**Background**

A teaching workshop wants a small computer-controlled milling machine that students can keep on a bench. It will engrave and mill wood, plastics and copper-clad circuit board. The workshop will build two machines a year with its own equipment and has no money for tooling.

**Goals**

- Working area of at least 170 x 160 mm, with 50 mm of vertical travel.
- Carry 2 kg of work and clamps, and cut with up to 20 N at the cutter in any direction.
- Feed at 800 mm/min across the table and 500 mm/min vertically.
- Position in steps of 0.05 mm or finer, with no lost motion in the drives when a 20 N cut reverses.
- Turn cutters with 3.175 mm shanks at 6,000 rpm or more.
- Let the user move each axis by hand with the power off. The head must not sink when power is cut.
- Survive being driven into the end of any axis.

**Constraints**

- Volume: two a year.
- Overall size, with everything that sticks out: 550 mm wide, 650 mm deep and 400 mm high.
- Mass: 12 kg at most, so that one person can carry it.
- Supply: an outside 24 V, 120 W adapter. Jobs come from a computer over USB.
- A latching stop must cut every motor. A hand must reach it without passing anything that moves.
- Environment: indoors on a flat bench, with dry dust and chips.
- Cost: parts and materials for one machine under €400.
- Worn or broken parts must be replaceable in the same workshop.

The designer's answer:

**What 20 N does to a small machine**

The cutter force is small, but it acts a long way from whatever guides the head. That lever, the €400 and the two machines a year settle most of the design. At this volume I pay for no mould, casting or welding fixture. I saw stock profile, print the odd shapes and buy the motors, screws and bearings.

First, what moves along Y? A travelling gantry would save depth, but it would drag two uprights, two beams, the X drive and 1.5 to 2 kg of carriage and spindle. A moving table weighs about 1 kg, plus 2 kg of work. It needs its own depth plus its travel, and 650 mm has room for that. So the gantry is fixed and the table moves.

The frame could be welded steel tube, but its faces would need machining after welding. I use slotted 6063 profile, 30 mm square, with 30 x 60 side rails. Five lengths, two of each, and twelve bought corner brackets make the whole frame. The uprights stand on the bench between a 305 mm front rail and a 55 mm rear rail. Two 270 mm beams tie them together, and 370 mm cross members close the base.

The table is a 210 x 180 x 15 mm slotted profile. The cutter travels from 93 mm left to 104 mm right of the machine's middle, so its whole reach lies over the table.

**Guides, and what I give up for the price**

Profiled rails would be stiffer, but three axes of them would take too much of €400. I choose 8 mm hardened rods with ball bushings: two rods per axis, 160 mm apart on Y, 74 mm on X and 53 mm on Z.

This costs stiffness. With the tip at table level and 20 N pushing it back, the lower X rod takes 20 x 162.5 / 74 = 44 N and the upper one 24 N the other way. Between support faces 286 mm apart, the lower rod bends 44 x 286³ / (192 x 210,000 x 201) = 0.13 mm if its ends are held rigidly, and four times that if they merely rest. From these rods alone the tip yields about 0.36 mm, or 1.4 mm with free ends. Rods of 12 mm would be five times as stiff, but would need larger bushings, supports and prints. I keep 8 mm for now, so finishing passes must be light. The workshop hasn't yet said how far the tip may yield at 20 N; if less than this, the X rods must grow to 12 mm.

**Drives that hold without power**

A belt on a 20-tooth, 2 mm pulley moves 40 mm a turn, or 0.2 mm per full motor step. That is too coarse, and it lets the head fall. Trapezoidal screws with 4 mm lead give 4 / 200 = 0.02 mm. Ball screws cost more and run back easily.

Reversal needs preload. Each axis has a fixed brass nut and a second nut that a spring pushes against the other flank. The spring is 16 mm free and about 9 mm fitted, which gives 5.1 x 7 = 36 N on the 8 mm screws and 4.5 x 7 = 32 N on the 10 mm Y screw. Allowing 5 N for where the thread catches, the least is 27 N.

I take 60 N mm for the drag of that preload and 45 % screw efficiency. Z is the hardest case: 20 N of cut plus 7 N of slide needs 27 x 4 / (2π x 0.45) = 38 N mm, so 98 N mm in all. At 1,000 mm/min the screw turns at only 250 rpm, where I expect about 250 N mm from a NEMA 17 stepper. The surplus matters because the control is open loop and a lost step goes unnoticed. The motors have a second shaft at the rear, which carries a printed 52 mm knob for moving the axis by hand.

Pillow blocks take the thrust of the X and Y screws. Each has a single ball bearing, whose end play would show at every reversal. So another spring of the nut's kind sits on the screw's free end, between a turned seat on the block and a thrust ball bearing with its collar. Also 9 mm fitted, it pulls the screw outward with 36 N on X and 32 N on Y, and adds little drag. The Z screw hangs on its motor's bearings and runs loosely in the bottom shelf. This saves a bearing in a crowded place, but leaves the motor's wave washer to resist an upward push of 20 - 7 = 13 N, and its bearings a downward pull of 27 N. The motor's maker must confirm both before release.

**Ends of travel without switches**

I fit no limit switches, so a program can drive an axis into its end. What must not happen is a nut running into a turning coupling, where it could jam. Every travel therefore ends between two pieces that don't turn. On X, a 33 mm finger on the motor plate meets the carriage while the nut's screws are still 1.1 mm from the coupling. On Z, a 21 mm finger on the slide does the same. The table meets the front pillow block or the rear motor plate.

**The printed pieces**

The carriage must hold four X bushings, two nuts, the Z rods and the Z motor in line. Milled plates would do it with many joints and set-ups. One print, 78 mm wide and 145 mm high without its cable post, does it without the joints. Printed bores aren't round enough for bushings, so I ream them to 14.9 mm for a 15 mm press fit. A cone-point screw then keys each bushing by its groove.

PETG serves for the carriage, table blocks, nut holder, bearing mount and knobs. The slide, clamp cap and the X and Y motor plates touch warm motors under bolt load, so they are ASA. Tongues on the table blocks, nut holder, motor plates and bearing mount enter the profiles' slots and line them up.

**Spindle, power and leads**

The spindle is a bought 24 V, 60 W brushed motor rated at 7,000 rpm, with an ER11 chuck. A 3.175 mm cutter at 20 N asks for 20 x 1.6 = 32 N mm, and the motor is rated at 70. A mains router would need its own supply and a heavier head.

The controller sits in a printed tray behind the gantry, under a clear lid with a fan and its mesh filter. The spindle current is limited to 3.4 A, and I expect 4.4 A at most in all, or 106 W. The stop button breaks the supply to all four motors. It sits outside the right rail near the front. Moving leads run in braided sleeves between clips: one loop crosses the top beam for X, and a bow beside the carriage takes Z.

**Assembly and service**

Slot nuts enter from the profile ends. Those for the beams and side rails go in before the frame closes; the cross members and the tops of the uprights stay open. Spring balls hold the frame's nuts in place, in the uprights too. The price is that a forgotten nut in a beam or rail means loosening a corner.

After the frame comes the table with its nuts, screw and rods, then the Y drive. The carriage is built on the bench, hung on its rods and bolted to the uprights. On X and Y, the collar at the screw's end is pushed in until its spring is 9 mm long. Only then is the coupling tightened on the screw, so that the motor doesn't share the pull. Spindle, stop, controller and leads come last. The motors, knobs and lid come off without opening the frame.

**Check against the brief**

- Working area: met. 197 mm in X against 170, and the table's full 180 mm in Y against 160; vertical travel is 56 mm against 50.
- Payload of 2 kg: to be tested. At mid-travel with the work centred, 15 N on each Y rod bends it 0.12 mm with rigid ends and 0.5 mm with free ones. With the work over one rod, that rod takes 25 N and bends 0.2 to 0.8 mm. Depth will therefore vary over the table; unless the workshop allows that much, the Y rods must be thicker too.
- 20 N cut: to be tested. The drives have the force, but the tip yields as worked out above. This is the machine's main weakness, and the rods' size hangs on the workshop's answer.
- Feeds: designed for 1,000 and 600 mm/min; to be tested.
- Steps: met, 0.02 mm per full step against 0.05.
- Lost motion: to be tested. The nuts' preload is at least 31 N on X and 27 N on Y against 20 N, and 31 N on Z against 27 N with the slide's weight. Against a 20 N cut, the springs at the screws' ends keep 36 - 20 = 16 N on the X pillow block's bearing and 32 - 20 = 12 N on Y's, from which the guides' drag still comes off. Z also depends on the wave washer and on what the suction nozzle below adds to the slide.
- Cutter: the shank fits the collet. The motor is rated at 7,000 rpm; its speed in a full cut is to be tested.
- Hand movement: met, with a knob on each axis. Z asks most: 60 + 7 x 4 / (2π x 0.45) = 70 N mm, or 70 / 26 = 2.7 N at the rim, plus the motor's detent.
- Head staying up: 7 N x 4 / 2π = 4.5 N mm tries to turn the screw, against about 60 N mm of drag. To be confirmed on the first machine.
- End stops: up to 180 N at stall; to be tested. Position is lost after a hit, and the user must set zero again.
- Size: met, at about 480 mm wide with the X motor's loop of leads, 549 mm deep and 355 mm high, against 550, 650 and 400.
- Mass: estimated at 9.8 kg with every fastener, perhaps nearer 10 with the leads. To be weighed; the limit is 12 kg.
- Supply and USB: 106 of 120 W by estimate; the peak current is to be measured. The tray has openings for both plugs, but their sockets aren't in the model yet.
- Stop: met by layout; it cuts all four motors and sits 86 mm outside the table's edge.
- Dust: missed, for want of suction at the cutter. Only the bushings' wipers, bearing shields and the fan's filter keep it out. The screws and their thrust bearings are open and need brushing, as does the filter. Without that filter the fan would blow copper chips onto the controller. Dust finer than its mesh still gets through, and the spindle motor has open vents, so copper dust must be vacuumed away while circuit boards are milled. Nobody should hold a hose beside a running cutter, so the head must carry a suction nozzle that also guards the cutter; its weight and the hose's pull then count in the Z drive's sums. The Z spring gives at least 36 - 5 = 31 N, and a cut that pulls down takes 27 N of it with the slide's weight, so nozzle and hose must together pull down by less than 4 N, or that spring must be stiffer. How the nozzle is held, how the collet nut stays within reach and where the hose runs have to be worked out. The drivers' temperature has to be measured with the fan's filter in place.
- Cost: not costed; the parts list must first be priced against the €400. Sawn profile, 8 mm rods, printed pieces and the brushed spindle all serve it.
- Replaceable parts: met for the mechanical parts, which are sawn, printed, cut or turned in the workshop, or bought from stock. The stepper drivers plug in, but a burnt controller board has to be made and soldered anew.

**Open points**

The model that follows doesn't have this yet:
- Guarding nozzle at the cutter: holds up release.
- The board's USB module, supply socket and spindle driver: to be drawn in the tray.

design.py (build123d, millimetres) builds the pieces and their assembly, and ends with product, the parts list, where each made piece names the folder of its shop programs. Its other words: bodies: what moves as one, the first standing still; joins: how the copies of a body hold; joints: a tree, each at 0 in the pose drawn; stops: copies that meet at the end of a range; couples: gears, screws, belts and cables; springs: their two ends; cables: drawn only; order: each copy with the way it comes from, and how far; show: about six seconds of the product at work; carries: the load of its use; yearly: how many are made in a year; spec: the ratings, loads, sizes and flows of such a product; drives: what moves each axis; tools: tool points with their payload; unit: two parts of one bought reducer or screw. Part 1 of 3:

FILE: design.py
"""Desktop three-axis CNC mill: fixed gantry and moving table on a frame of slotted profiles."""

import math
from collections import defaultdict
from functools import cache

from build123d import *


# Slotted profile, 30 series with slot 8
GRID = 30
PROFILE_RADIUS, CORE_HOLE, CORNER_VOID, CORNER_WALL = 2, 6.8, 3.6, 1.6
SLOT_MOUTH, SLOT_WIDTH, SLOT_LIP, SLOT_DEPTH, SLOT_FLOOR = 8.2, 16.5, 2.2, 9, 9
RAIL_WALL, RAIL_VOID = 2, 9.6
NUT_LENGTH, NUT_HOLE_AT = 20, 6  # slot 8 nut with a spring ball; its tail stands out past the feet that it holds
NUT_WIDTH, NUT_HEIGHT, NUT_SHOULDER, NUT_NECK, NUT_COLLAR, NUT_BALL, NUT_BALL_AT = 13, 5.4, 1.8, 7.8, 0.6, 4, 9
TABLE_NUT_LENGTH, TABLE_NUT_WIDTH = 12, 15.6  # plain, for the table's deeper slots
TONGUE_LENGTH, TONGUE_WIDTH, TONGUE_HEIGHT = 15, 7.8, 1.5  # locates a printed piece in a slot

# Frame
MEMBER_LENGTH, BEAM_LENGTH, UPRIGHT_LENGTH = 370, 270, 320
FRONT_RAIL_LENGTH, REAR_RAIL_LENGTH, RAIL_HEIGHT = 305, 55, 60
HALF_DEPTH = (FRONT_RAIL_LENGTH + GRID + REAR_RAIL_LENGTH) / 2
MEMBER_Y = HALF_DEPTH + GRID / 2
INNER_X = BEAM_LENGTH / 2
RAIL_X = INNER_X + GRID / 2
GANTRY_FRONT = FRONT_RAIL_LENGTH - HALF_DEPTH
GANTRY_Y = GANTRY_FRONT + GRID / 2
GANTRY_BACK = GANTRY_FRONT + GRID
LOW_BEAM_Z, TOP_BEAM_Z = 195, UPRIGHT_LENGTH - GRID / 2
BRACKET_LEG, BRACKET_WIDTH, BRACKET_WALL, BRACKET_RIB, BRACKET_TOE, BRACKET_BOLT = 37, 28, 6.5, 2.5, 5, 22

# Fasteners
CLEAR = {3: 3.4, 4: 4.5, 5: 5.5, 6: 6.6}
WASHER = {3: (7, 0.5), 5: (10, 1), 6: (12, 1.6)}  # outside, thickness
HEX_NUT = {3: (5.5, 2.4), 4: (7, 3.2), 5: (8, 4.7)}  # ISO 4032: across flats, height
LOCK_NUT = {3: 4, 4: 5}  # ISO 10511: height
HEX_HEAD = {4: (7, 2.8), 5: (8, 3.5), 6: (10, 4)}  # ISO 4017: across flats, height
CAP_HEAD = {4: (7, 4, 3), 5: (8.5, 5, 4)}  # ISO 4762: diameter, height, key
BUTTON_HEAD = {3: (5.7, 1.65, 2)}  # ISO 7380: diameter, height, key
PAN_HEAD = {2.9: (5.5, 2.4), 3: (5.6, 2.4), 4.8: (9.1, 3.7), 5: (9.5, 3.7)}  # ISO 7045: diameter, height
TAPPING_PILOT, TAPPING_DEPTH = 2.3, 8
LEAD_IN = 0.5

# Guide rods, SK8 supports, LM8UU and LM8SUU ball bushings
ROD = 8
X_ROD_LENGTH, Y_ROD_LENGTH, Z_ROD_LENGTH = 320, 455, 155
X_ROD_SPAN, Y_ROD_SPAN, Z_ROD_SPAN = 74, 160, 53
SUPPORT_WIDTH, SUPPORT_THICK, SUPPORT_HEIGHT, SUPPORT_FOOT, SUPPORT_POST = 42, 14, 32.8, 6, 18
SUPPORT_CENTRE, SUPPORT_HOLES, SUPPORT_SLIT, SUPPORT_FILLET = 20, 32, 1.2, 2
PINCH_HEIGHT, PINCH_BORE, PINCH_DEPTH = 28, 7.5, 4.2
BUSH, BUSH_LONG, BUSH_SHORT, BUSH_PLAY, BUSH_CHAMFER = 15, 24, 17, 0.04, 0.4
BUSH_GROOVE_AT, BUSH_GROOVE, BUSH_GROOVE_DEPTH = {BUSH_LONG: 8.2, BUSH_SHORT: 5.2}, 1.1, 0.35  # from the bushing's middle
BUSH_SEAT, ROD_PASSAGE = 14.9, 10  # reamed 0.1 tight
LOCK, LOCK_LENGTH, LOCK_PILOT, LOCK_TIP, LOCK_PAD = 2.5, 6, 2.1, 0.3, (8, 16, 2)  # a cone-point screw keys each bushing by its groove
LOCK_TOP = BUSH / 2 - LOCK_TIP + LOCK_LENGTH

# Lead screws Tr8x4(P2) and Tr10x4(P2), with their nuts
LEAD, STARTS, THREAD_DEPTH, THREAD_CREST = 4, 2, 1.1, 0.75
X_SCREW, Y_SCREW, Z_SCREW = 8, 10, 8
X_SCREW_LENGTH, Y_SCREW_LENGTH, Z_SCREW_LENGTH = 372, 452, 116
LEAD_NUT = {8: (22, 10.2, 16, 14), 10: (26, 13, 20, 17)}  # flange, body, hole circle, the preload nut's flats
FLANGE_THICK, FLANGE_SUNK, NUT_BODY = 3.5, 2, 10
PRELOAD_POCKET, PRELOAD_HEAD, PRELOAD_STEP = 22, 3, 8  # the pocket keys the nut while its spring is still slack; the nut bottoms on the step
SPRING = {8: (13, 1.2, 5.1), 10: (16.5, 1.4, 4.5)}  # outside, wire, N/mm
SPRING_FITTED, SPRING_FREE = 9, 16  # 36 and 32 N, give or take 5, against 20 N of cutting force
PILLOW = {8: (15, 55, 42, 13, 5, 30, 22, 5.5), 10: (18, 67, 53, 16, 6, 35, 26, 7)}  # KP08, KP000: centre height, foot, holes, width, foot height, ring, insert, hole
PILLOW_COLLAR, PILLOW_LEG, PILLOW_RIM, PILLOW_RECESS, PILLOW_BLEND = 6, 3, 2.5, 0.6, {8: 1.2, 10: 3}
THRUST = {8: (16, 5), 10: (18, 5.5)}  # F8-16M, F10-18M: outside, height
SHAFT_COLLAR = {8: (16, 8, 4), 10: (20, 10, 5)}  # outside, width, set screw, which is as long as it is thick
SPRING_SEAT, SEAT_LIP, SEAT_RELIEF = 3, 1.5, 1

# Slit coupling
COUPLING, COUPLING_LENGTH, COUPLING_HUB, COUPLING_SCREW = 19, 25, 8.5, 4.5
COUPLING_SLITS, COUPLING_SLIT, COUPLING_PITCH, COUPLING_WEB, SET_SCREWS_APART = 4, 0.6, 2.4, 3, 90
FIRST_SLIT = (COUPLING_LENGTH - (COUPLING_SLITS - 1) * COUPLING_PITCH) / 2
COUPLING_STANDOFF, COUPLING_GRIP = 13, 8.5  # from the motor's face; the screw's length in the bore

# NEMA 17 stepper and its knob
MOTOR, MOTOR_HOLES, MOTOR_PILOT, MOTOR_CHAMFER = 42.3, 31, 22, 3.6
FRONT_CAP, STACK, REAR_CAP = 10, 32, 11
MOTOR_LENGTH = FRONT_CAP + STACK + REAR_CAP
SHAFT, SHAFT_FLAT, SHAFT_FRONT, SHAFT_REAR = 5, 2, 24, 12
ROTOR, ROTOR_TEETH, POLES, COIL_ROOM = 22, 50, 8, 37
MOTOR_BEARING, MOTOR_BEARING_WIDTH, FRONT_BEARING_Z, REAR_BEARING_Z = 16, 5, -6, -51  # 625
TIE_SEAT, TIE_SCREW = 1.5 - MOTOR_LENGTH, 46
LEAD_EXIT = REAR_CAP / 2 - MOTOR_LENGTH
KNOB, KNOB_THICK, KNOB_GAP, KNOB_LOBES, KNOB_SCALLOP, KNOB_SCALLOP_AT = 52, 12, 2, 6, 26, 34
KNOB_NUT_AT, KNOB_SCREW = 10, 16
X_CLOCK, Y_CLOCK, Z_CLOCK = -40, 135, 155  # where the shafts' flats stand

# Motor plates and bearing mount
PLATE, PLATE_BORE, PLATE_RADIUS, PLATE_BOLTS, PLATE_SINK, PLATE_SEAT = 10, 22.5, 6, 28, 2.9, 7.5
X_PLATE_FRONT, X_PLATE_LENGTH, X_PLATE_HEIGHT = 27, 84, 60
X_STOP, X_STOP_BEHIND = (10, 7.5, 33), 12  # a finger between coupling and upright
Y_PLATE_WIDTH, Y_PLATE_TOP, Y_PLATE_BOTTOM, Y_PLATE_DIP = 52, 30, 46, 3
MOUNT_THICK, MOUNT_HEIGHT, MOUNT_PILLOW, MOUNT_NUT = 20, 55, 11, 7
MOUNT_BOLTS = 32

# Y axis
Y_ROD_Z = GRID + SUPPORT_CENTRE
Y_SCREW_Z = GRID + PILLOW[Y_SCREW][0]
TABLE_LENGTH, TABLE_DEPTH, TABLE_THICK, TABLE_PITCH, TABLE_LIP, TABLE_SLOT_DEPTH = 210, 180, 15, 45, 3.2, 12
EDGE_MOUTH, EDGE_WIDTH, EDGE_LIP, EDGE_DEPTH = 6, 10, 2.5, 9
TABLE_Y, TABLE_Z = -34, 63.5
BLOCK_WIDTH, BLOCK_LENGTH, BLOCK_EAR, BLOCK_BELLY, BLOCK_HOLES = 50, 32, 18, 24, 36
HOLDER_WIDTH, HOLDER_LENGTH, HOLDER_BELLY, HOLDER_HOLES = 56, 36, 30, 42

# X axis; the carriage's sizes count from the X screw
X_SCREW_Y, X_SCREW_Z = GANTRY_FRONT - SUPPORT_CENTRE, 204
CARRIAGE_X, CARRIAGE_WIDTH, CARRIAGE_BACK, CARRIAGE_FACE = 11, 78, 18, -12
CARRIAGE_TOP, TOP_SHELF, TOP_SHELF_FRONT = 80, 18, -64
CARRIAGE_BOTTOM, BOTTOM_SHELF, BOTTOM_SHELF_FRONT = -65, 15, -53
CARRIAGE_HEEL, CARRIAGE_RADIUS, SHELF_SCALLOP = 15, 4, 48
SIDE_POCKET, SIDE_POCKET_DEPTH, BUSH_BOSS, NUT_BOSS = 16, 3, 22, 28
Z_ROD_SEAT, SHELF_SINK, TOOL_HOLE, Z_SCREW_GUIDE = 10, 1.5, 6.5, 8.5

# Z axis; the slide's sizes count from the Z screw
Z_SCREW_AHEAD, SPINDLE_AHEAD = 43, 41
SLIDE_Z, SLIDE_WIDTH, SLIDE_HEIGHT, SLIDE_BACK = 185, 76, 35, 12
CLAMP_GAP, CLAMP_SCREWS, CLAMP_NUT_AT, CAP_EAR, CAP_NOSE, CAP_NOSE_WIDTH, CAP_RADIUS = 2, 63, 25, 21, 31, 45, 5
Z_STOP, Z_STOP_AHEAD = (12, 5, 21), 12  # a finger on the slide, between coupling and spindle
SPACER, SPACER_LENGTH, SPACER_CHAMFER = 6, 4, 0.3
CLIP_WIDTH, CLIP_BAND, CLIP_SCREW_AT, CLIP_LUGS = 9, 0.6, 7.5, 7

# 775 spindle motor and ER11 chuck, from the motor's lower face
CAN, CAN_LENGTH, CAN_WALL, CAN_BOSS, CAN_BOSS_HEIGHT = 42, 66, 1.2, 17.5, 4.5
FLUX_RING, FLUX_FROM, FLUX_TO = 45, 2, 38
VENT_WIDTH, VENT_HEIGHT, VENT_Z = 17, 8, 48
TERMINAL_AT, TERMINAL_HEIGHT, SPINDLE_SHAFT, SPINDLE_STUB = 17, 9, 21, 11
CHUCK, CHUCK_TOP, CHUCK_LENGTH, CHUCK_THREAD, CHUCK_SCREW_AT, CHUCK_CLOCK = 16, -7, 33, 9, 6, 145
COLLET_NUT, COLLET_NUT_LENGTH, COLLET_NUT_FLATS, COLLET_LENGTH, NOSE_Z = 19, 13, 17, 18, -54
CUTTER_SHANK, CUTTER, CUTTER_NECK, CUTTER_LENGTH = 3.175, 1.5, 14, 45
CUTTER_OUT = 21.5

# Controller on the back of the gantry beams, as seen from the rear
TRAY_X, TRAY_Z = 80, (LOW_BEAM_Z + TOP_BEAM_Z) / 2
TRAY_WIDTH, TRAY_HEIGHT, TRAY_DEPTH, TRAY_FLOOR, TRAY_WALL, TRAY_RADIUS, TRAY_BOLTS = 110, 126, 36, 4, 2.4, 5, 72
TRAY_POST, LID, LID_VENTS, LID_VENT, LID_VENT_PITCH, LID_VENT_X = 8, 3, 4, (6, 60), 10, -26
FAN, FAN_THICK, FAN_HOLES, FAN_BORE, FAN_HUB, FAN_BLADES, FAN_GUARD, FAN_X = 40, 10, 32, 36, 20, 7, 1.5, 22  # 4010 fan, over the stepper drivers
FAN_FILTER, FAN_MESH = 1, 0.3
BOARD_WIDTH, BOARD_HEIGHT, BOARD_THICK, BOARD_HOLE, BOARD_MARGIN, BOARD_DROP, BOARD_LIFT = 102, 82, 1.6, 3.2, 4.5, 6, 10
BOARD_HOLES = (BOARD_WIDTH - 2 * BOARD_MARGIN, BOARD_HEIGHT - 2 * BOARD_MARGIN)
LID_HOLES = (TRAY_WIDTH - 2 * TRAY_RADIUS, TRAY_HEIGHT - 2 * TRAY_RADIUS)
MOTOR_SOCKETS = {"X": (31, -34), "Y": (9, -34), "Z": (27, 34)}  # JST XH, on the board
POWER_SOCKETS = {"spindle": (-4, 33), "stop": (-32, 33)}  # JST VH, on the board
POWER_WAYS = {"spindle": 2, "stop": 3}  # the stop button takes the outer two ways, so that neither plug closes a circuit on the other's socket
FAN_SOCKET = (-13, 1)  # JST XH, on the board
XH_PITCH, VH_PITCH, XH_HEIGHT, VH_HEIGHT = 2.5, 3.96, 10, 14
USB_Y, JACK_Y, JACK_PIN, JACK_PEG, PORT_WIDTH = -21, 3, 12, 3, 14
TOP_NOTCH_X, SIDE_NOTCH_Y, STOP_NOTCH_Y, NOTCH_WIDTH, NOTCH_DEPTH = 6, -46, 46, 14, 12
DRIVER_PINS, DRIVER_PITCH, DRIVER_ROWS, DRIVER_GAP, DRIVER_SOCKET = 8, 2.54, 12.7, 9, 8.5  # A4988 module; the gap is from its motor's socket
DRIVER_BOARD, DRIVER_STRIP, DRIVER_CHIP, SINK, SINK_HEIGHT = 1.6, 2.5, 0.9, 9, 5

# Emergency stop on the outside of the right rail, near the front and clear of all that moves; it faces up and out
STOP_Y, STOP_UP, STOP_OUT, STOP_HOLE, STOP_NUT = -135, 25, 26, 16.2, (19, 3)  # the middle of its panel, from the bench and the rail; the nut's flats and height
STOP_BOX_WIDTH, STOP_BOX_SLOPE, STOP_BOX_WALL, STOP_BOX_LIFT, STOP_BOX_EAR, STOP_BOX_BOLTS = 40, 24, 2.4, 1, (14, 4), 56

# Cable clips, which grip the leads by their sleeves, and the posts that carry two of them
LOOP, LOOP_WALL, LOOP_AT, LOOP_WIDTH, LOOP_TAB, SLEEVE_WALL = 4.8, 1.1, 10, 9.5, 6.5, 0.25
POST_LENGTH, POST_WIDTH, POST_PILOT, POST_SCREW = 21, 12, 4, 13
CARRIAGE_CLIP, TRAY_CLIP, BEAM_CLIPS_X = (25, 8, 130), (TOP_NOTCH_X + LOOP_AT, 50, 25), (-115, -2)
SHELF_CLIP, SLIDE_CLIP = (CARRIAGE_WIDTH / 2, -26, 71), (SLIDE_WIDTH / 2, -13, 28)
UPRIGHT_CLIPS_Z, RAIL_CLIPS_Y = (265, 125), (80, -75)

# Each travel ends where two pieces meet that don't turn; the machine has no limit switches.
# The fingers of X and Z meet while the nuts' screws are still 1.1 short of the couplings.
COUPLING_END = COUPLING_STANDOFF + COUPLING_LENGTH
STOP_SWELL = 0.1  # the two printed faces that meet at the left end of X stand this much proud together
X_RANGE = [X_STOP[2] + STOP_SWELL - INNER_X - GRID - CARRIAGE_X + CARRIAGE_WIDTH / 2, RAIL_X - SUPPORT_THICK / 2 - CARRIAGE_X - CARRIAGE_WIDTH / 2]
Y_RANGE = [PILLOW[Y_SCREW][3] / 2 - MEMBER_Y - TABLE_Y + TABLE_DEPTH / 2, HALF_DEPTH + GRID - TABLE_Y - TABLE_DEPTH / 2]
Z_RANGE = [X_SCREW_Z + CARRIAGE_BOTTOM + BOTTOM_SHELF - SLIDE_Z, X_SCREW_Z + CARRIAGE_TOP - TOP_SHELF - SLIDE_Z - SLIDE_HEIGHT - Z_STOP[2]]

BOTTOM = (Align.CENTER, Align.CENTER, Align.MIN)
TOP = (Align.CENTER, Align.CENTER, Align.MAX)


# ---------------------------------------------------------------- shared features

def slot_outline(mouth, width, lip, depth, floor):
    """A T-slot that opens toward +y at the origin."""
    knee = depth - (width - floor) / 2
    half = [(mouth / 2, 0), (mouth / 2, -lip), (width / 2, -lip), (width / 2, -knee), (floor / 2, -depth)]
    return [(-x, y) for x, y in half] + half[::-1]


def profile_section(height):
    """The 30 x 30 or 30 x 60 section."""
    cores = [(0, (k + 0.5) * GRID - height / 2) for k in range(height // GRID)]
    slots = [Location((0, s * height / 2), 90 - 90 * s) for s in (1, -1)]
    slots += [Location((s * GRID / 2, y), -90 * s) for _, y in cores for s in (1, -1)]
    inset = 2 * CORNER_WALL + CORNER_VOID
    with BuildSketch() as section:
        RectangleRounded(GRID, height, PROFILE_RADIUS)
        with Locations(*slots):
            Polygon(*slot_outline(SLOT_MOUTH, SLOT_WIDTH, SLOT_LIP, SLOT_DEPTH, SLOT_FLOOR), align=None, mode=Mode.SUBTRACT)
        with Locations(*cores):
            Circle(CORE_HOLE / 2, mode=Mode.SUBTRACT)
        with GridLocations(GRID - inset, height - inset, 2, 2):
            RectangleRounded(CORNER_VOID, CORNER_VOID, 0.8, mode=Mode.SUBTRACT)
        if height > GRID:
            Rectangle(GRID - 2 * RAIL_WALL, RAIL_VOID, mode=Mode.SUBTRACT)
            roof = [(SLOT_FLOOR / 2 + SLOT_DEPTH, 0), (SLOT_FLOOR / 2, SLOT_DEPTH), (-SLOT_FLOOR / 2, SLOT_DEPTH)]
            with BuildSketch(mode=Mode.SUBTRACT):
                Polygon(*roof, *[(-x, -y) for x, y in roof], align=None)
                Rectangle(GRID - 2 * RAIL_WALL, height, mode=Mode.INTERSECT)
    return section.sketch


def table_section():
    """The 15 x 180 section: four slots on top, three beneath and one in each edge."""
    slot = slot_outline(SLOT_MOUTH, SLOT_WIDTH, TABLE_LIP, TABLE_SLOT_DEPTH, SLOT_FLOOR)
    with BuildSketch() as section:
        RectangleRounded(TABLE_DEPTH, TABLE_THICK, 0.5)
        for count, side in ((4, 1), (3, -1)):
            with Locations(Location((0, side * TABLE_THICK / 2), 90 - 90 * side)), GridLocations(TABLE_PITCH, 0, count, 1):
                Polygon(*slot, align=None, mode=Mode.SUBTRACT)
        with Locations(*[Location((s * TABLE_DEPTH / 2, 0), -90 * s) for s in (1, -1)]):
            Polygon(*slot_outline(EDGE_MOUTH, EDGE_WIDTH, EDGE_LIP, EDGE_DEPTH, EDGE_MOUTH), align=None, mode=Mode.SUBTRACT)
    return section.sketch


def turned(*outline):
    """A body of revolution about z from its (radius, z) corners."""
    with BuildPart() as body:
        with BuildSketch(Plane.XZ):
            Polygon(*outline, align=None)
        revolve(axis=Axis.Z)
    return body.part


def seat(d, depth):
    """The room of a bore that goes down from z = 0, with its lead-in."""
    return turned((0, 0), (0, -depth), (d / 2, -depth), (d / 2, -LEAD_IN), (d / 2 + LEAD_IN, 0))


def bush_seat(depth):
    """The same for a bushing, whose chamfer stops on the cone that leads to the rod's passage."""
    r, stop = BUSH_SEAT / 2, BUSH_CHAMFER - depth
    return turned((0, 0), (0, stop + ROD_PASSAGE / 2 - r), (ROD_PASSAGE / 2, stop + ROD_PASSAGE / 2 - r), (r, stop), (r, -LEAD_IN), (r + LEAD_IN, 0))


def lock_room():
    """The pilot of a bushing's lock screw and the key's way to it, from the bushing's axis along z."""
    return turned((0, 0), (LOCK_PILOT / 2, 0), (LOCK_PILOT / 2, LOCK_TOP), (CLEAR[3] / 2, LOCK_TOP), (CLEAR[3] / 2, CARRIAGE_BACK), (0, CARRIAGE_BACK))


def clip_post(height):
    """It hangs from z = 0, where a cable clip is screwed down with its loop toward +x."""
    with BuildPart() as post:
        with BuildSketch(), Locations((LOOP_AT + 4, 0)):
            Rectangle(POST_LENGTH, POST_WIDTH, align=(Align.MAX, Align.CENTER))
        extrude(amount=-height)
        Hole(POST_PILOT / 2, POST_SCREW)
    return post.part


def tongue():
    """Stands on z = 0 and enters a profile's slot that runs along x."""
    with BuildPart() as body:
        with BuildSketch(Plane.YZ):
            Trapezoid(TONGUE_WIDTH, TONGUE_HEIGHT, 45, align=(Align.CENTER, Align.MIN))
        extrude(amount=TONGUE_LENGTH / 2, both=True)
    return body.part


def lead_nut_room(d, through, window=0):
    """Flange recess and screw pilots below z = 0; the spring's seat and the preload nut's keyed pocket are entered from the far face, or by a window of that length from +y."""
    flange, body, circle, flats = LEAD_NUT[d]
    floor, bore, key = PRELOAD_POCKET - through, SPRING[d][0] + 0.4, flats + 0.4
    with BuildPart() as room:
        add(seat(flange + 0.4, FLANGE_SUNK))
        Cylinder(body / 2 + 0.2, through, align=TOP)
        with PolarLocations(circle / 2, 4, 45):
            Cylinder(TAPPING_PILOT / 2, FLANGE_SUNK + TAPPING_DEPTH, align=TOP)
        with BuildSketch(Plane.XY.offset(floor)):
            Circle(bore / 2)
            if window:
                Rectangle(bore, window, align=(Align.CENTER, Align.MIN))
        extrude(amount=-PRELOAD_STEP)
        with BuildSketch(Plane.XY.offset(floor - PRELOAD_STEP)):
            RegularPolygon(key / 2, 6, major_radius=False, rotation=30)
            if window:
                Rectangle(key, window, align=(Align.CENTER, Align.MIN))
        extrude(amount=PRELOAD_STEP - (SPRING_FREE + PRELOAD_HEAD + 1 if window else PRELOAD_POCKET))
        if not window:
            add(turned((0, -through), (key / 2 + 2, -through), (0, key / 2 + 2 - through)))
    return room.part


def finger(size):
    """An end stop that stands on z = 0, on the -y side of the origin."""
    with BuildPart() as stop:
        Box(*size, align=(Align.CENTER, Align.MAX, Align.MIN))
        chamfer(stop.faces().sort_by(Axis.Z)[-1].edges(), LEAD_IN)
    return stop.part


def at(origin, z, x=None):
    """A place whose z, and if given x, point along these ways."""
    return Location(Plane(origin=origin, x_dir=x, z_dir=z))


X, Y, Z = Vector(1, 0, 0), Vector(0, 1, 0), Vector(0, 0, 1)
SET_SCREW_WAYS = (X, X.rotate(Axis.Z, SET_SCREWS_APART))
BLOCK_LOCKS = [at((0, 0, BUSH_GROOVE_AT[BUSH_LONG]), Y)]
CARRIAGE_LOCKS = [at((s * ((CARRIAGE_WIDTH - BUSH_LONG) / 2 - BUSH_GROOVE_AT[BUSH_LONG]), 0, t * X_ROD_SPAN / 2), Y) for s in (1, -1) for t in (1, -1)]
SLIDE_LOCKS = [at((s * Z_ROD_SPAN / 2, 0, SLIDE_HEIGHT / 2 + t * ((SLIDE_HEIGHT - BUSH_SHORT) / 2 - BUSH_GROOVE_AT[BUSH_SHORT])), Y) for s in (1, -1) for t in (1, -1)]


# ---------------------------------------------------------------- frame and table

def profile_bar(height, length):
    with BuildPart() as bar:
        extrude(profile_section(height), amount=length / 2, both=True)
    return bar.part


def make_cross_member():
    return profile_bar(GRID, MEMBER_LENGTH)


def make_upright():
    return profile_bar(GRID, UPRIGHT_LENGTH)


def make_gantry_beam():
    return profile_bar(GRID, BEAM_LENGTH)


def make_front_rail():
    return profile_bar(RAIL_HEIGHT, FRONT_RAIL_LENGTH)


def make_rear_rail():
    return profile_bar(RAIL_HEIGHT, REAR_RAIL_LENGTH)


def make_table():
    with BuildPart() as table:
        extrude(table_section(), amount=TABLE_LENGTH / 2, both=True)
    return table.part


def make_corner_bracket():
    """Its legs lie on z = 0 and against y = 0."""
    toe = BRACKET_LEG - BRACKET_TOE
    with BuildPart() as bracket:
        with BuildSketch(Plane.YZ):
            Polygon((0, 0), (BRACKET_LEG, 0), (BRACKET_LEG, BRACKET_WALL), (toe, BRACKET_WALL), (BRACKET_WALL, toe), (BRACKET_WALL, BRACKET_LEG), (0, BRACKET_LEG), align=None)
        extrude(amount=BRACKET_WIDTH / 2, both=True)
        fillet([e for e in bracket.edges().filter_by(Axis.X) if e.center().Y + e.center().Z > BRACKET_LEG + 4], 1.5)
        with BuildSketch(Plane.YZ) as hollow:
            with Locations((BRACKET_WALL, BRACKET_WALL)):
                Rectangle(BRACKET_LEG, BRACKET_LEG, align=Align.MIN)
            fillet(hollow.vertices().sort_by_distance((0, 0, 0))[0], 3)
        extrude(amount=BRACKET_WIDTH / 2 - BRACKET_RIB, both=True, mode=Mode.SUBTRACT)
        for leg in (Plane.XY, Plane(origin=(0, 0, 0), x_dir=-X, z_dir=Y)):
            with BuildSketch(leg), Locations((0, BRACKET_BOLT - 1)):
                SlotOverall(17, CLEAR[6], rotation=90)
            extrude(amount=BRACKET_WALL, mode=Mode.SUBTRACT)
            with BuildSketch(leg), Locations((0, BRACKET_LEG - 4)):
                Rectangle(TONGUE_WIDTH, 3)
            extrude(amount=-TONGUE_HEIGHT)
    return bracket.part


# ---------------------------------------------------------------- guides

def guide_rod(length):
    with BuildPart() as rod:
        Cylinder(ROD / 2, length)
        chamfer(rod.edges().filter_by(GeomType.CIRCLE), LEAD_IN)
    return rod.part


def make_x_rod():
    return guide_rod(X_ROD_LENGTH)


def make_y_rod():
    return guide_rod(Y_ROD_LENGTH)


def make_z_rod():
    return guide_rod(Z_ROD_LENGTH)


def make_rod_support():
    """SK8, sold with its pinch screw: the foot on y = 0, the rod along z, the pinch screw's head toward -x."""
    with BuildPart() as support:
        with BuildSketch() as outline:
            Rectangle(SUPPORT_WIDTH, SUPPORT_FOOT, align=(Align.CENTER, Align.MIN))
            Rectangle(SUPPORT_POST, SUPPORT_HEIGHT, align=(Align.CENTER, Align.MIN))
            fillet([v for v in outline.vertices() if abs(v.X) < SUPPORT_POST and abs(v.Y - SUPPORT_FOOT) < 0.01], SUPPORT_FILLET)
            with Locations((0, SUPPORT_CENTRE)):
                Circle(ROD / 2, mode=Mode.SUBTRACT)
        extrude(amount=SUPPORT_THICK / 2, both=True)
        chamfer([e for e in support.edges().filter_by(GeomType.CIRCLE) if abs(e.radius - ROD / 2) < 0.01], LEAD_IN)
        with Locations((0, SUPPORT_CENTRE, 0)):
            Box(SUPPORT_SLIT, SUPPORT_HEIGHT, SUPPORT_THICK, align=(Align.CENTER, Align.MIN, Align.CENTER), mode=Mode.SUBTRACT)
        with Locations(*[at((s * SUPPORT_HOLES / 2, SUPPORT_FOOT, 0), Y) for s in (1, -1)]):
            Hole(CLEAR[5] / 2, SUPPORT_FOOT)
        with Locations(at((-SUPPORT_POST / 2, PINCH_HEIGHT, 0), -X)):
            CounterBoreHole(CLEAR[4] / 2, PINCH_BORE / 2, PINCH_DEPTH, SUPPORT_POST / 2)
            Hole(4 / 2, SUPPORT_POST)  # M4
    return support.part


def make_bushing(length):
    """A steel sleeve with two ring grooves round its ball cage and wipers; it goes down from z = 0."""
    with BuildPart() as bush:
        Cylinder(BUSH / 2, length, align=TOP)
        chamfer(bush.edges().filter_by(GeomType.CIRCLE), BUSH_CHAMFER)
        Hole((ROD + BUSH_PLAY) / 2)
        with BuildSketch(Plane.XZ), Locations((BUSH / 2, -length / 2)), GridLocations(0, 2 * BUSH_GROOVE_AT[length], 1, 2):
            Rectangle(2 * BUSH_GROOVE_DEPTH, BUSH_GROOVE)
        revolve(axis=Axis.Z, mode=Mode.SUBTRACT)
        with Locations((0, 0, 0), (0, 0, -length)):
            Cylinder(BUSH / 2 - 1.5, 1, mode=Mode.SUBTRACT)
    return bush.part


def make_rod_clip():
    """Mini screw clamp: a band round the rod, and two lugs toward +x."""
    reach = CLIP_SCREW_AT + 3.5
    with BuildPart() as clip:
        with BuildSketch():
            Circle(ROD / 2 + CLIP_BAND)
            Rectangle(reach, CLIP_LUGS, align=(Align.MIN, Align.CENTER))
            Rectangle(reach, CLIP_LUGS - 4 * CLIP_BAND, align=(Align.MIN, Align.CENTER), mode=Mode.SUBTRACT)
            Circle(ROD / 2, mode=Mode.SUBTRACT)
        extrude(amount=CLIP_WIDTH / 2, both=True)
        fillet(clip.edges().filter_by(Axis.Y).group_by(Axis.X)[-1], 3)
        with Locations(at((CLIP_SCREW_AT, 0, 0), Y)):
            Hole(3.2 / 2)
    return clip.part


def make_table_block():
    """The rod runs along z, the table lies on +y."""
    rise = TABLE_Z - Y_ROD_Z
    with BuildPart() as block:
        with BuildSketch():
            with Locations((0, rise - BLOCK_EAR / 2)):
                RectangleRounded(BLOCK_WIDTH, BLOCK_EAR, 1)
            Circle(BLOCK_BELLY / 2)
        extrude(amount=BLOCK_LENGTH / 2, both=True)
        Hole(ROD_PASSAGE / 2)
        with Locations((0, 0, BLOCK_LENGTH / 2)):
            add(bush_seat((BLOCK_LENGTH + BUSH_LONG) / 2), mode=Mode.SUBTRACT)
        with Locations(*BLOCK_LOCKS):
            add(lock_room(), mode=Mode.SUBTRACT)
        with Locations(at((0, rise, 0), Y, X)):
            add(tongue())
            with GridLocations(BLOCK_HOLES, 0, 2, 1):
                Hole(CLEAR[5] / 2)
    return block.part


def make_nut_holder():
    """The Y screw runs along z, the table lies on +y."""
    rise = TABLE_Z - Y_SCREW_Z
    with BuildPart() as holder:
        with BuildSketch():
            with Locations((0, rise - BLOCK_EAR / 2)):
                RectangleRounded(HOLDER_WIDTH, BLOCK_EAR, 1)
            with Locations((0, -0.5)):
                Circle(HOLDER_BELLY / 2)
        extrude(amount=HOLDER_LENGTH / 2, both=True)
        with Locations((0, 0, HOLDER_LENGTH / 2)):
            add(lead_nut_room(Y_SCREW, HOLDER_LENGTH), mode=Mode.SUBTRACT)
        with Locations(at((0, rise, 0), Y, X)):
            add(tongue())
            with GridLocations(HOLDER_HOLES, 0, 2, 1):
                Hole(CLEAR[5] / 2)
    return holder.part


# ---------------------------------------------------------------- carriage and slide

def make_carriage():
    under_top, over_bottom = CARRIAGE_TOP - TOP_SHELF, CARRIAGE_BOTTOM + BOTTOM_SHELF
    with BuildPart() as carriage:
        with BuildSketch(Plane.YZ) as side:
            Polygon((CARRIAGE_BACK, CARRIAGE_BOTTOM), (CARRIAGE_BACK, CARRIAGE_TOP), (TOP_SHELF_FRONT, CARRIAGE_TOP), (TOP_SHELF_FRONT, under_top),
                    (CARRIAGE_FACE, under_top), (CARRIAGE_FACE, over_bottom), (BOTTOM_SHELF_FRONT, over_bottom), (BOTTOM_SHELF_FRONT, CARRIAGE_BOTTOM), align=None)
            fillet(side.vertices().group_by(Axis.X)[-1].sort_by(Axis.Y)[0], CARRIAGE_HEEL)
            fillet(side.vertices().group_by(Axis.X)[-1].sort_by(Axis.Y)[-1], CARRIAGE_RADIUS)
            fillet([v for v in side.vertices() if abs(v.X - CARRIAGE_FACE) < 0.01], CARRIAGE_RADIUS / 2)
        extrude(amount=CARRIAGE_WIDTH / 2, both=True)
        fillet(carriage.edges().filter_by(Axis.Z).group_by(Axis.Y)[0], CARRIAGE_RADIUS)
        fillet(carriage.edges().filter_by(Axis.Z).filter_by_position(Axis.Y, BOTTOM_SHELF_FRONT - 0.1, BOTTOM_SHELF_FRONT + 0.1), 1)
        # The spindle rises through a scallop in the top shelf.
        with Locations((0, -Z_SCREW_AHEAD - SPINDLE_AHEAD, CARRIAGE_TOP)):
            Hole(SHELF_SCALLOP / 2, TOP_SHELF)
        # X bushings from both sides, with shallow pockets between the bosses
        for s in (1, -1):
            face = Plane(origin=(s * CARRIAGE_WIDTH / 2, 0, 0), x_dir=Z, z_dir=s * X)
            with BuildSketch(face):
                Rectangle(X_ROD_SPAN, SIDE_POCKET)
                Circle(NUT_BOSS / 2, mode=Mode.SUBTRACT)
                with GridLocations(X_ROD_SPAN, 0, 2, 1):
                    Circle(BUSH_BOSS / 2, mode=Mode.SUBTRACT)
            extrude(amount=-SIDE_POCKET_DEPTH, mode=Mode.SUBTRACT)
            with Locations(face), GridLocations(X_ROD_SPAN, 0, 2, 1):
                add(bush_seat(BUSH_LONG), mode=Mode.SUBTRACT)
                Hole(ROD_PASSAGE / 2, CARRIAGE_WIDTH / 2)
        with Locations(*CARRIAGE_LOCKS):
            add(lock_room(), mode=Mode.SUBTRACT)
        with Locations(at((-CARRIAGE_WIDTH / 2, 0, 0), -X, Z) * Rot(Z=45)):
            add(lead_nut_room(X_SCREW, CARRIAGE_WIDTH), mode=Mode.SUBTRACT)
        # Z rods, coupling and motor screws
        with Locations((0, -Z_SCREW_AHEAD, CARRIAGE_TOP)):
            add(seat(PLATE_BORE, TOP_SHELF), mode=Mode.SUBTRACT)
            with GridLocations(Z_ROD_SPAN, 0, 2, 1):
                add(seat(ROD, TOP_SHELF), mode=Mode.SUBTRACT)
        with Locations(at((0, -Z_SCREW_AHEAD, under_top), -Z, X)), GridLocations(MOTOR_HOLES, MOTOR_HOLES, 2, 2):
            CounterBoreHole(CLEAR[3] / 2, TOOL_HOLE / 2, SHELF_SINK, TOP_SHELF)
        with Locations((0, -Z_SCREW_AHEAD, over_bottom)):
            add(seat(Z_SCREW_GUIDE, BOTTOM_SHELF), mode=Mode.SUBTRACT)
            with GridLocations(Z_ROD_SPAN, 0, 2, 1):
                add(seat(ROD, Z_ROD_SEAT), mode=Mode.SUBTRACT)
            with Locations(*[(s * MOTOR_HOLES / 2, MOTOR_HOLES / 2) for s in (1, -1)]):
                Hole(TOOL_HOLE / 2, BOTTOM_SHELF)  # the key's way to the rear motor screws
        with Locations(CARRIAGE_CLIP):
            add(clip_post(CARRIAGE_CLIP[2] - CARRIAGE_TOP))  # carries the leads 15 clear of the top beam
        with Locations(at(SHELF_CLIP, X)):
            Hole(POST_PILOT / 2, POST_SCREW)
    return carriage.part


def make_slide():
    split = CLAMP_GAP / 2 - SPINDLE_AHEAD
    flats, height = HEX_NUT[4][0], LOCK_NUT[4]
    with BuildPart() as slide:
        with BuildSketch() as plan:
            with Locations((0, split)):
                Rectangle(SLIDE_WIDTH, SLIDE_BACK - split, align=(Align.CENTER, Align.MIN))
            fillet(plan.vertices(), 1)
            with Locations((0, -SPINDLE_AHEAD)):
                Circle(FLUX_RING / 2, mode=Mode.SUBTRACT)
        extrude(amount=SLIDE_HEIGHT)
        with Locations(at((0, 0, SLIDE_HEIGHT), Z, X), at((0, 0, 0), -Z, X)), GridLocations(Z_ROD_SPAN, 0, 2, 1):
            add(bush_seat(BUSH_SHORT), mode=Mode.SUBTRACT)
        with Locations(at((0, SLIDE_BACK, SLIDE_HEIGHT / 2), Y, X)), GridLocations(Z_ROD_SPAN, 0, 2, 1):
            Box(*LOCK_PAD, align=BOTTOM)
        with Locations(*SLIDE_LOCKS):
            add(lock_room(), mode=Mode.SUBTRACT)
        with Locations((0, 0, SLIDE_HEIGHT)):
            add(lead_nut_room(Z_SCREW, SLIDE_HEIGHT, SLIDE_BACK), mode=Mode.SUBTRACT)
        with Locations((0, -Z_STOP_AHEAD, SLIDE_HEIGHT)):
            add(finger(Z_STOP))
        with Locations(at(SLIDE_CLIP, X)):
            Hole(POST_PILOT / 2, POST_SCREW)
        # Clamp screws, and the slots in which their nuts slide in from the sides
        for s in (1, -1):
            with Locations(at((s * CLAMP_SCREWS / 2, split, SLIDE_HEIGHT / 2), -Y)):
                Hole(CLEAR[4] / 2, -split - CLAMP_NUT_AT + 10)
            with BuildSketch(Plane(origin=(s * CLAMP_SCREWS / 2, -CLAMP_NUT_AT, SLIDE_HEIGHT / 2), x_dir=s * X, z_dir=Y)):
                RegularPolygon(flats / 2 + 0.2, 6, major_radius=False)
                Rectangle(SLIDE_WIDTH / 2, flats + 0.4, align=(Align.MIN, Align.CENTER))
            extrude(amount=height + 0.4, mode=Mode.SUBTRACT)
    return slide.part


def make_clamp_cap():
    """About the spindle's axis."""
    with BuildPart() as cap:
        with BuildSketch() as plan:
            with Locations((0, -CLAMP_GAP / 2)):
                Rectangle(SLIDE_WIDTH, CAP_EAR - CLAMP_GAP / 2, align=(Align.CENTER, Align.MAX))
                Rectangle(CAP_NOSE_WIDTH, CAP_NOSE - CLAMP_GAP / 2, align=(Align.CENTER, Align.MAX))
            corners = plan.vertices().group_by(Axis.Y)
            fillet(corners[0], CAP_RADIUS)
            fillet([v for v in plan.vertices() if abs(v.Y + CAP_EAR) < 0.01 or abs(abs(v.X) - SLIDE_WIDTH / 2) < 0.01], 1)
            Circle(FLUX_RING / 2, mode=Mode.SUBTRACT)
        extrude(amount=SLIDE_HEIGHT)
        with Locations(at((0, -CAP_EAR, SLIDE_HEIGHT / 2), -Y, X)), GridLocations(CLAMP_SCREWS, 0, 2, 1):
            Hole(CLEAR[4] / 2)
    return cap.part


def make_spacer():
    with BuildPart() as spacer:
        Cylinder(SPACER / 2, SPACER_LENGTH, align=BOTTOM)
        chamfer(spacer.edges().filter_by(GeomType.CIRCLE).sort_by(Axis.Z)[-1], SPACER_CHAMFER)
        Hole(CLEAR[3] / 2)
    return spacer.part


# ---------------------------------------------------------------- drives

def motor_plate(outline, bolts):
    """The motor sits on z = 0; the plate's top lies on a profile whose slot runs along x through the bolts."""
    with BuildPart() as plate:
        extrude(outline, amount=PLATE)
        with Locations(at((0, 0, 0), -Z)):
            add(seat(PLATE_BORE, PLATE), mode=Mode.SUBTRACT)
        with Locations((0, 0, PLATE)), GridLocations(MOTOR_HOLES, MOTOR_HOLES, 2, 2):
            CounterBoreHole(CLEAR[3] / 2, PLATE_SEAT / 2, PLATE_SINK)
        with Locations((0, bolts, PLATE)):
            add(tongue())
            with GridLocations(PLATE_BOLTS, 0, 2, 1):
                Hole(CLEAR[6] / 2)
    return plate.part


def make_x_motor_plate():
    with BuildSketch() as outline:
        with Locations((0, X_PLATE_FRONT)):
            Rectangle(X_PLATE_HEIGHT, X_PLATE_LENGTH, align=(Align.CENTER, Align.MAX))
        fillet(outline.vertices().group_by(Axis.Y)[-1], PLATE_RADIUS)
        fillet(outline.vertices().group_by(Axis.Y)[0], 1)
    with BuildPart() as plate:
        add(motor_plate(outline.sketch, X_SCREW_Y - GANTRY_Y))
        with Locations((0, -X_STOP_BEHIND, PLATE)):
            add(finger(X_STOP))
    return plate.part


def make_y_motor_plate():
    with BuildSketch() as outline:
        with Locations((0, Y_PLATE_TOP)):
            RectangleRounded(Y_PLATE_WIDTH, Y_PLATE_TOP + Y_PLATE_BOTTOM, PLATE_RADIUS, align=(Align.CENTER, Align.MAX))
        with Locations((0, 2 * Y_PLATE_TOP - Y_PLATE_DIP)):
            Circle(Y_PLATE_TOP, mode=Mode.SUBTRACT)
        fillet([v for v in outline.vertices().group_by(Axis.Y)[-1] if abs(v.X) < MOTOR_HOLES / 2], 10)
    return motor_plate(outline.sketch, GRID / 2 - Y_SCREW_Z)


def make_bearing_mount():
    """Its face z = 0 lies on the right upright, with the slot along x; the pillow block sits on its face toward +y."""
    centre, _, holes, *_ = PILLOW[X_SCREW]
    front = GANTRY_Y - X_SCREW_Y - centre
    flats, height = HEX_NUT[5]
    with BuildPart() as mount:
        with BuildSketch(), Locations((0, front)):
            RectangleRounded(MOUNT_HEIGHT, front + GRID / 2, 1, align=(Align.CENTER, Align.MAX))
        extrude(amount=-MOUNT_THICK)
        add(tongue())
        with Locations(at((0, 0, -MOUNT_THICK), -Z, X)), GridLocations(MOUNT_BOLTS, 0, 2, 1):
            Hole(CLEAR[6] / 2)
        for s in (1, -1):
            with Locations(at((s * holes / 2, front, -MOUNT_PILLOW), Y)):
                Hole(CLEAR[5] / 2, MOUNT_NUT + height + 1)
            with BuildSketch(Plane(origin=(s * holes / 2, front - MOUNT_NUT + 1, -MOUNT_PILLOW), x_dir=s * X, z_dir=-Y)):
                RegularPolygon(flats / 2 + 0.2, 6, major_radius=False)
                Rectangle(MOUNT_HEIGHT / 2, flats + 0.4, align=(Align.MIN, Align.CENTER))
            extrude(amount=height + 0.4, mode=Mode.SUBTRACT)
    return mount.part


def make_knob():
    flats, height = HEX_NUT[3][0], LOCK_NUT[3]
    with BuildPart() as knob:
        with BuildSketch() as plan:
            Circle(KNOB / 2)
            with PolarLocations(KNOB_SCALLOP_AT, KNOB_LOBES):
                Circle(KNOB_SCALLOP / 2, mode=Mode.SUBTRACT)
            fillet(plan.vertices(), 1)
        extrude(amount=KNOB_THICK)
        chamfer(knob.faces().sort_by(Axis.Z)[-1].edges(), LEAD_IN)
        with Locations(at((0, 0, 0), -Z)):
            add(seat(SHAFT + 0.2, KNOB_THICK), mode=Mode.SUBTRACT)
        # The radial screw bears on the shaft's flat; its nut drops into a slot from the outer face.
        with Locations(at((KNOB / 2, 0, KNOB_THICK / 2), X)):
            CounterBoreHole(CLEAR[3] / 2, TOOL_HOLE / 2, KNOB / 2 - SHAFT_FLAT - KNOB_SCREW + 1, KNOB / 2)
        with BuildSketch(Plane(origin=(KNOB_NUT_AT, 0, KNOB_THICK / 2), x_dir=Z, z_dir=-X)):
            RegularPolygon(flats / 2 + 0.2, 6, major_radius=False)
            Rectangle(KNOB_THICK, flats + 0.4, align=(Align.MIN, Align.CENTER))
        extrude(amount=height + 0.4, mode=Mode.SUBTRACT)
    return knob.part


def coupling(bore):
    """The motor's shaft enters at z = 0. Pairs of slits, turned a quarter each time, let it flex."""
    with BuildPart() as body:
        Cylinder(COUPLING / 2, COUPLING_LENGTH, align=BOTTOM, rotation=(0, 0, 225))
        chamfer(body.edges().filter_by(GeomType.CIRCLE), LEAD_IN)
        with Locations(at((0, 0, 0), -Z)):
            add(seat(SHAFT, COUPLING_HUB), mode=Mode.SUBTRACT)
        with Locations((0, 0, COUPLING_LENGTH)):
            add(seat(bore, COUPLING_LENGTH - COUPLING_HUB), mode=Mode.SUBTRACT)
        for k in range(COUPLING_SLITS):
            with Locations((0, 0, FIRST_SLIT + k * COUPLING_PITCH)), PolarLocations(COUPLING_WEB / 2, 2, 90 * k):
                Box(COUPLING, COUPLING, COUPLING_SLIT, align=(Align.MIN, Align.CENTER, Align.CENTER), mode=Mode.SUBTRACT)
        with Locations(*[at((0, 0, z), side) for z in (COUPLING_SCREW, COUPLING_LENGTH - COUPLING_SCREW) for side in SET_SCREW_WAYS]):
            Cylinder(4 / 2, COUPLING, align=BOTTOM, mode=Mode.SUBTRACT)  # M4
    return body.part


def make_coupling_8():
    return coupling(X_SCREW)


def make_coupling_10():
    return coupling(Y_SCREW)


@cache
def screw_turn(d):
    """One lead of a rolled trapezoidal screw."""
    flank = math.tan(math.radians(15))
    gap, root, over = (LEAD / STARTS - THREAD_CREST) / 2, d / 2 - THREAD_DEPTH, 0.2
    with BuildPart() as groove:
        with BuildSketch(Plane.XZ):
            Polygon((root, THREAD_DEPTH * flank - gap), (d / 2 + over, -gap - over * flank), (d / 2 + over, gap + over * flank), (root, gap - THREAD_DEPTH * flank), align=None)
        sweep(path=Helix(LEAD, LEAD, d / 2), is_frenet=True)
    with BuildPart() as turn:
        Cylinder(d / 2, LEAD, align=BOTTOM, rotation=(0, 0, 45))
        for start in range(STARTS):
            for z in (-LEAD, 0, LEAD):
                add(Pos(Z=z) * Rot(Z=360 * start / STARTS) * groove.part, mode=Mode.SUBTRACT)
    return turn.part


def make_lead_screw(d, length):
    """The turn is repeated from z = 0 to the length; both ends are chamfered past the thread's root."""
    turn, bevel = screw_turn(d), THREAD_DEPTH + 0.2
    ring = turned((d / 2 - bevel, 0), (d / 2 + 1, -bevel - 1), (d / 2 + 1, bevel + 1))
    turns = [turn - ring, *[turn] * (length // LEAD - 2), turn - Pos(Z=LEAD) * ring]
    skin = []
    for k, piece in enumerate(turns):
        faces = piece.faces()
        first, last = faces.filter_by(Plane.XY).sort_by(Axis.Z)
        inner = [first] * (k > 0) + [last] * (k < len(turns) - 1)
        skin += [Pos(Z=k * LEAD) * f for f in faces if f not in inner]
    with BuildPart() as screw:
        add(Solid(Shell(skin)), clean=False)
    return screw.part


def make_lead_nut(d):
    """The flange's seat is z = 0."""  # its thread is drawn plain, as is the preload nut's
    flange, body, circle, _ = LEAD_NUT[d]
    with BuildPart() as nut:
        Cylinder(flange / 2, FLANGE_THICK, align=BOTTOM)
        chamfer(nut.edges().filter_by(GeomType.CIRCLE), 0.3)
        Cylinder(body / 2, NUT_BODY, align=TOP)
        Hole(d / 2)
        with PolarLocations(circle / 2, 4, 45):
            Hole(CLEAR[3] / 2)
    return nut.part


def make_preload_nut(d):
    """The spring bears on z = 0."""
    _, body, _, flats = LEAD_NUT[d]
    with BuildPart() as nut:
        with BuildSketch():
            RegularPolygon(flats / 2, 6, major_radius=False, rotation=30)
        extrude(amount=-PRELOAD_HEAD)
        Cylinder(body / 2, PRELOAD_STEP, align=BOTTOM)
        Hole(d / 2)
    return nut.part


def preload_spring(d):
    outside, wire, _ = SPRING[d]
    with BuildPart() as spring:
        Cylinder(outside / 2, SPRING_FITTED, align=BOTTOM)
        Hole(outside / 2 - wire)
    return spring.part


def make_spring_8():
    return preload_spring(X_SCREW)


def make_spring_10():
    return preload_spring(Y_SCREW)


def make_pillow_housing(d):
    """The shaft runs along z, the foot lies toward -y."""
    centre, foot, holes, width, sole, ring, insert, hole = PILLOW[d]
    blend = PILLOW_BLEND[d]
    with BuildPart() as housing:
        with BuildSketch():
            Circle(ring / 2)
            Rectangle(ring, centre, align=(Align.CENTER, Align.MAX))
        extrude(amount=width / 2, both=True)
        fillet([e for e in housing.edges() if e.center().Y > 0.1 - centre and abs(e.center().Z) > 1], 0.8)
        with BuildSketch(Plane(origin=(0, -centre, 0), x_dir=X, z_dir=Y)):
            RectangleRounded(foot, width, 4)
            with GridLocations(holes, 0, 2, 1):
                Circle(hole / 2, mode=Mode.SUBTRACT)
        extrude(amount=sole)
        # The legs blend into the feet, and the ring hangs free between them.
        with BuildSketch(), Locations((0, sole - centre)):
            Rectangle(ring + 2 * blend, blend, align=(Align.CENTER, Align.MIN))
            with Locations((0, blend)), GridLocations(ring + 2 * blend, 0, 2, 1):
                Circle(blend, mode=Mode.SUBTRACT)
        extrude(amount=width / 2 - 1, both=True)
        with BuildSketch():
            Rectangle(ring - 2 * PILLOW_LEG, centre, align=(Align.CENTER, Align.MAX))
            Circle(ring / 2 - 1, mode=Mode.SUBTRACT)
        extrude(amount=width / 2, both=True, mode=Mode.SUBTRACT)
        Sphere(insert / 2, rotation=(0, 0, 90), mode=Mode.SUBTRACT)
        Hole(insert / 2 - 1.5)
        with Locations((0, 0, width / 2), (0, 0, -width / 2)):
            Cylinder(ring / 2 - PILLOW_RIM, 2 * PILLOW_RECESS, mode=Mode.SUBTRACT)
    return housing.part


def make_pillow_insert(d):
    """The outer ring, spherical so that it lines itself up, and its seals."""
    width, insert = PILLOW[d][3], PILLOW[d][6]
    with BuildPart() as ring:
        Sphere(insert / 2, rotation=(0, 0, 90))
        Cylinder(insert, width - 4, mode=Mode.INTERSECT)
        Hole(d / 2 + 2.55)
        with Locations((0, 0, (width - 4) / 2), (0, 0, (4 - width) / 2)):
            Cylinder(insert / 2 - 2.5, 1, mode=Mode.SUBTRACT)
    return ring.part


def make_pillow_collar(d):
    """The inner ring, drawn out toward +z for its two set screws."""
    width = PILLOW[d][3]
    with BuildPart() as ring:
        with Locations((0, 0, 1 - width / 2)):
            Cylinder(d / 2 + 2.5, width - 1 + PILLOW_COLLAR, align=BOTTOM)
        chamfer(ring.edges().filter_by(GeomType.CIRCLE), 0.3)
        Hole(d / 2)
        with Locations(*[at((0, 0, (width + PILLOW_COLLAR) / 2), way) for way in (X, Y)]):
            Cylinder(3 / 2, d, align=BOTTOM, mode=Mode.SUBTRACT)  # M3
    return ring.part


def spring_seat(d):
    """It lies in the pillow block's recess on z = 0, clear of the inner ring, and its lip centres the spring."""
    outer, bore, relief, lip = PILLOW[d][5] / 2 - PILLOW_RIM - 0.2, d / 2 + 0.5, d / 2 + 4, SPRING[d][0] / 2 + 0.2
    return turned((bore, SEAT_RELIEF), (relief, SEAT_RELIEF), (relief, 0), (outer, 0), (outer, SPRING_SEAT + SEAT_LIP), (lip, SPRING_SEAT + SEAT_LIP), (lip, SPRING_SEAT), (bore, SPRING_SEAT))


def make_spring_seat_8():
    return spring_seat(X_SCREW)


def make_spring_seat_10():
    return spring_seat(Y_SCREW)


def make_thrust_bearing(d):
    """It stands on z = 0."""  # races, balls and cage are drawn as one
    outside, height = THRUST[d]
    with BuildPart() as bearing:
        Cylinder(outside / 2, height, align=BOTTOM)
        Hole((d + BUSH_PLAY) / 2)
        add(turned((outside / 2 - 0.8, 1.6), (outside / 2 + 1, 1.6), (outside / 2 + 1, height - 1.6), (outside / 2 - 0.8, height - 1.6)), mode=Mode.SUBTRACT)
    return bearing.part


def make_shaft_collar(d):
    """It stands on z = 0, with its set screw toward +x."""
    outside, width, screw = SHAFT_COLLAR[d]
    with BuildPart() as ring:
        Cylinder(outside / 2, width, align=BOTTOM)
        chamfer(ring.edges().filter_by(GeomType.CIRCLE), LEAD_IN)
        Hole(d / 2)
        with Locations(at((0, 0, width / 2), X)):
            Cylinder(screw / 2, outside, align=BOTTOM, mode=Mode.SUBTRACT)
    return ring.part


# ---------------------------------------------------------------- stepper: NEMA 17, face on z = 0, leads toward +x

def motor_outline():
    with BuildSketch() as outline:
        Rectangle(MOTOR, MOTOR)
        chamfer(outline.vertices(), MOTOR_CHAMFER)
    return outline.sketch

def make_stepper_front_cap():
    with BuildPart() as cap:
        extrude(motor_outline(), amount=-FRONT_CAP)
        Cylinder(MOTOR_PILOT / 2, 2, align=BOTTOM)
        with Locations(at((0, 0, -FRONT_CAP), -Z)):
            Hole(COIL_ROOM / 2, FRONT_CAP + FRONT_BEARING_Z)
            CounterBoreHole(8 / 2, MOTOR_BEARING / 2, FRONT_CAP + FRONT_BEARING_Z + MOTOR_BEARING_WIDTH)
        with GridLocations(MOTOR_HOLES, MOTOR_HOLES, 2, 2):
            Hole(3 / 2)  # M3
    return cap.part


def make_stepper_rear_cap():
    with BuildPart() as cap:
        extrude(Pos(Z=-MOTOR_LENGTH) * motor_outline(), amount=REAR_CAP)
        with Locations((0, 0, REAR_CAP - MOTOR_LENGTH)):
            Hole(COIL_ROOM / 2, REAR_CAP - 4)
            CounterBoreHole(8 / 2, MOTOR_BEARING / 2, REAR_CAP - MOTOR_LENGTH - REAR_BEARING_Z + 0.5)
        with Locations(at((0, 0, -MOTOR_LENGTH), -Z, X)), GridLocations(MOTOR_HOLES, MOTOR_HOLES, 2, 2):
            CounterBoreHole(3.2 / 2, 6 / 2, TIE_SEAT + MOTOR_LENGTH)
        with Locations((MOTOR / 2, 0, LEAD_EXIT)):
            Box(8, 7, 2.4, mode=Mode.SUBTRACT)
    return cap.part


def make_stepper_stator():
    """Eight poles of six teeth each inside the black yoke."""
    bore = ROTOR / 2 + 0.1
    with BuildSketch() as shoes:
        Circle(bore + 2.2)
        Circle(bore, mode=Mode.SUBTRACT)
        with PolarLocations(bore, POLES, 180 / POLES):
            Rectangle(6, 1.4, mode=Mode.SUBTRACT)
        for tooth in range(-2, 3):
            with PolarLocations(bore, POLES, tooth * 360 / ROTOR_TEETH):
                Rectangle(1.4, 0.7, mode=Mode.SUBTRACT)
    with BuildPart() as stator:
        with BuildSketch(Plane.XY.offset(-FRONT_CAP)):
            Rectangle(MOTOR - 0.3, MOTOR - 0.3)
            Circle(25, mode=Mode.INTERSECT)
            RegularPolygon(18, POLES, major_radius=False, rotation=180 / POLES, mode=Mode.SUBTRACT)
            with PolarLocations(15.5, POLES):
                Rectangle(6, 4)
            add(shoes.sketch)
            with GridLocations(MOTOR_HOLES, MOTOR_HOLES, 2, 2):
                Circle(3.2 / 2, mode=Mode.SUBTRACT)
        extrude(amount=-STACK)
    return stator.part


def make_stepper_winding():
    """Eight coils, joined by the lead ring at the rear."""
    middle = -FRONT_CAP - STACK / 2
    with BuildPart() as winding:
        for pole in range(POLES):
            way = X.rotate(Axis.Z, 360 * pole / POLES)
            with BuildSketch(Plane(origin=way * 13.8 + Z * middle, x_dir=Z, z_dir=way)):
                RectangleRounded(STACK + 6, 10, 3)
                Rectangle(STACK, 4, mode=Mode.SUBTRACT)
            extrude(amount=3.6)
        back = middle - STACK / 2 - 2.5
        add(turned((14.5, back), (14.5, back - 1.5), (17, back - 1.5), (17, back)))
    return winding.part


def make_stepper_rotor():
    """Two toothed cups, half a tooth apart, on a magnet; the shaft has a flat at each end."""
    cup = (STACK - 4) / 2
    with BuildPart() as rotor:
        for z, shift in ((-FRONT_CAP - 1, 0), (-FRONT_CAP - 3 - cup, 180 / ROTOR_TEETH)):
            with BuildSketch(Plane.XY.offset(z)):
                Circle(ROTOR / 2)
                with PolarLocations(ROTOR / 2, ROTOR_TEETH, shift):
                    Rectangle(1.4, 0.7, mode=Mode.SUBTRACT)
            extrude(amount=-cup)
        with Locations((0, 0, -FRONT_CAP - STACK / 2)):
            Cylinder(ROTOR / 2 - 1.5, 2)
        add(turned((0, REAR_BEARING_Z + MOTOR_BEARING_WIDTH), (3.5, REAR_BEARING_Z + MOTOR_BEARING_WIDTH), (3.5, FRONT_BEARING_Z), (0, FRONT_BEARING_Z)))
        tail, r = -MOTOR_LENGTH - SHAFT_REAR, SHAFT / 2
        add(turned((0, tail), (r - 0.3, tail), (r, tail + 0.3), (r, SHAFT_FRONT - 0.3), (r - 0.3, SHAFT_FRONT), (0, SHAFT_FRONT)))
        with Locations((SHAFT_FLAT + 1, 0, SHAFT_FRONT), (SHAFT_FLAT + 1, 0, tail - 5)):
            Box(2, SHAFT, 30, mode=Mode.SUBTRACT)
    return rotor.part


def make_motor_bearing():
    """625 with shields."""
    with BuildPart() as bearing:
        Cylinder(MOTOR_BEARING / 2, MOTOR_BEARING_WIDTH, align=BOTTOM)
        Hole((SHAFT + BUSH_PLAY) / 2)
        for z in (0, MOTOR_BEARING_WIDTH - 0.4):
            add(turned((4, z), (6.6, z), (6.6, z + 0.4), (4, z + 0.4)), mode=Mode.SUBTRACT)
    return bearing.part


def make_wave_washer():
    with BuildPart() as washer:
        Cylinder(MOTOR_BEARING / 2 - 0.2, 0.5, align=TOP)
        Hole(MOTOR_BEARING / 2 - 2.2)
    return washer.part
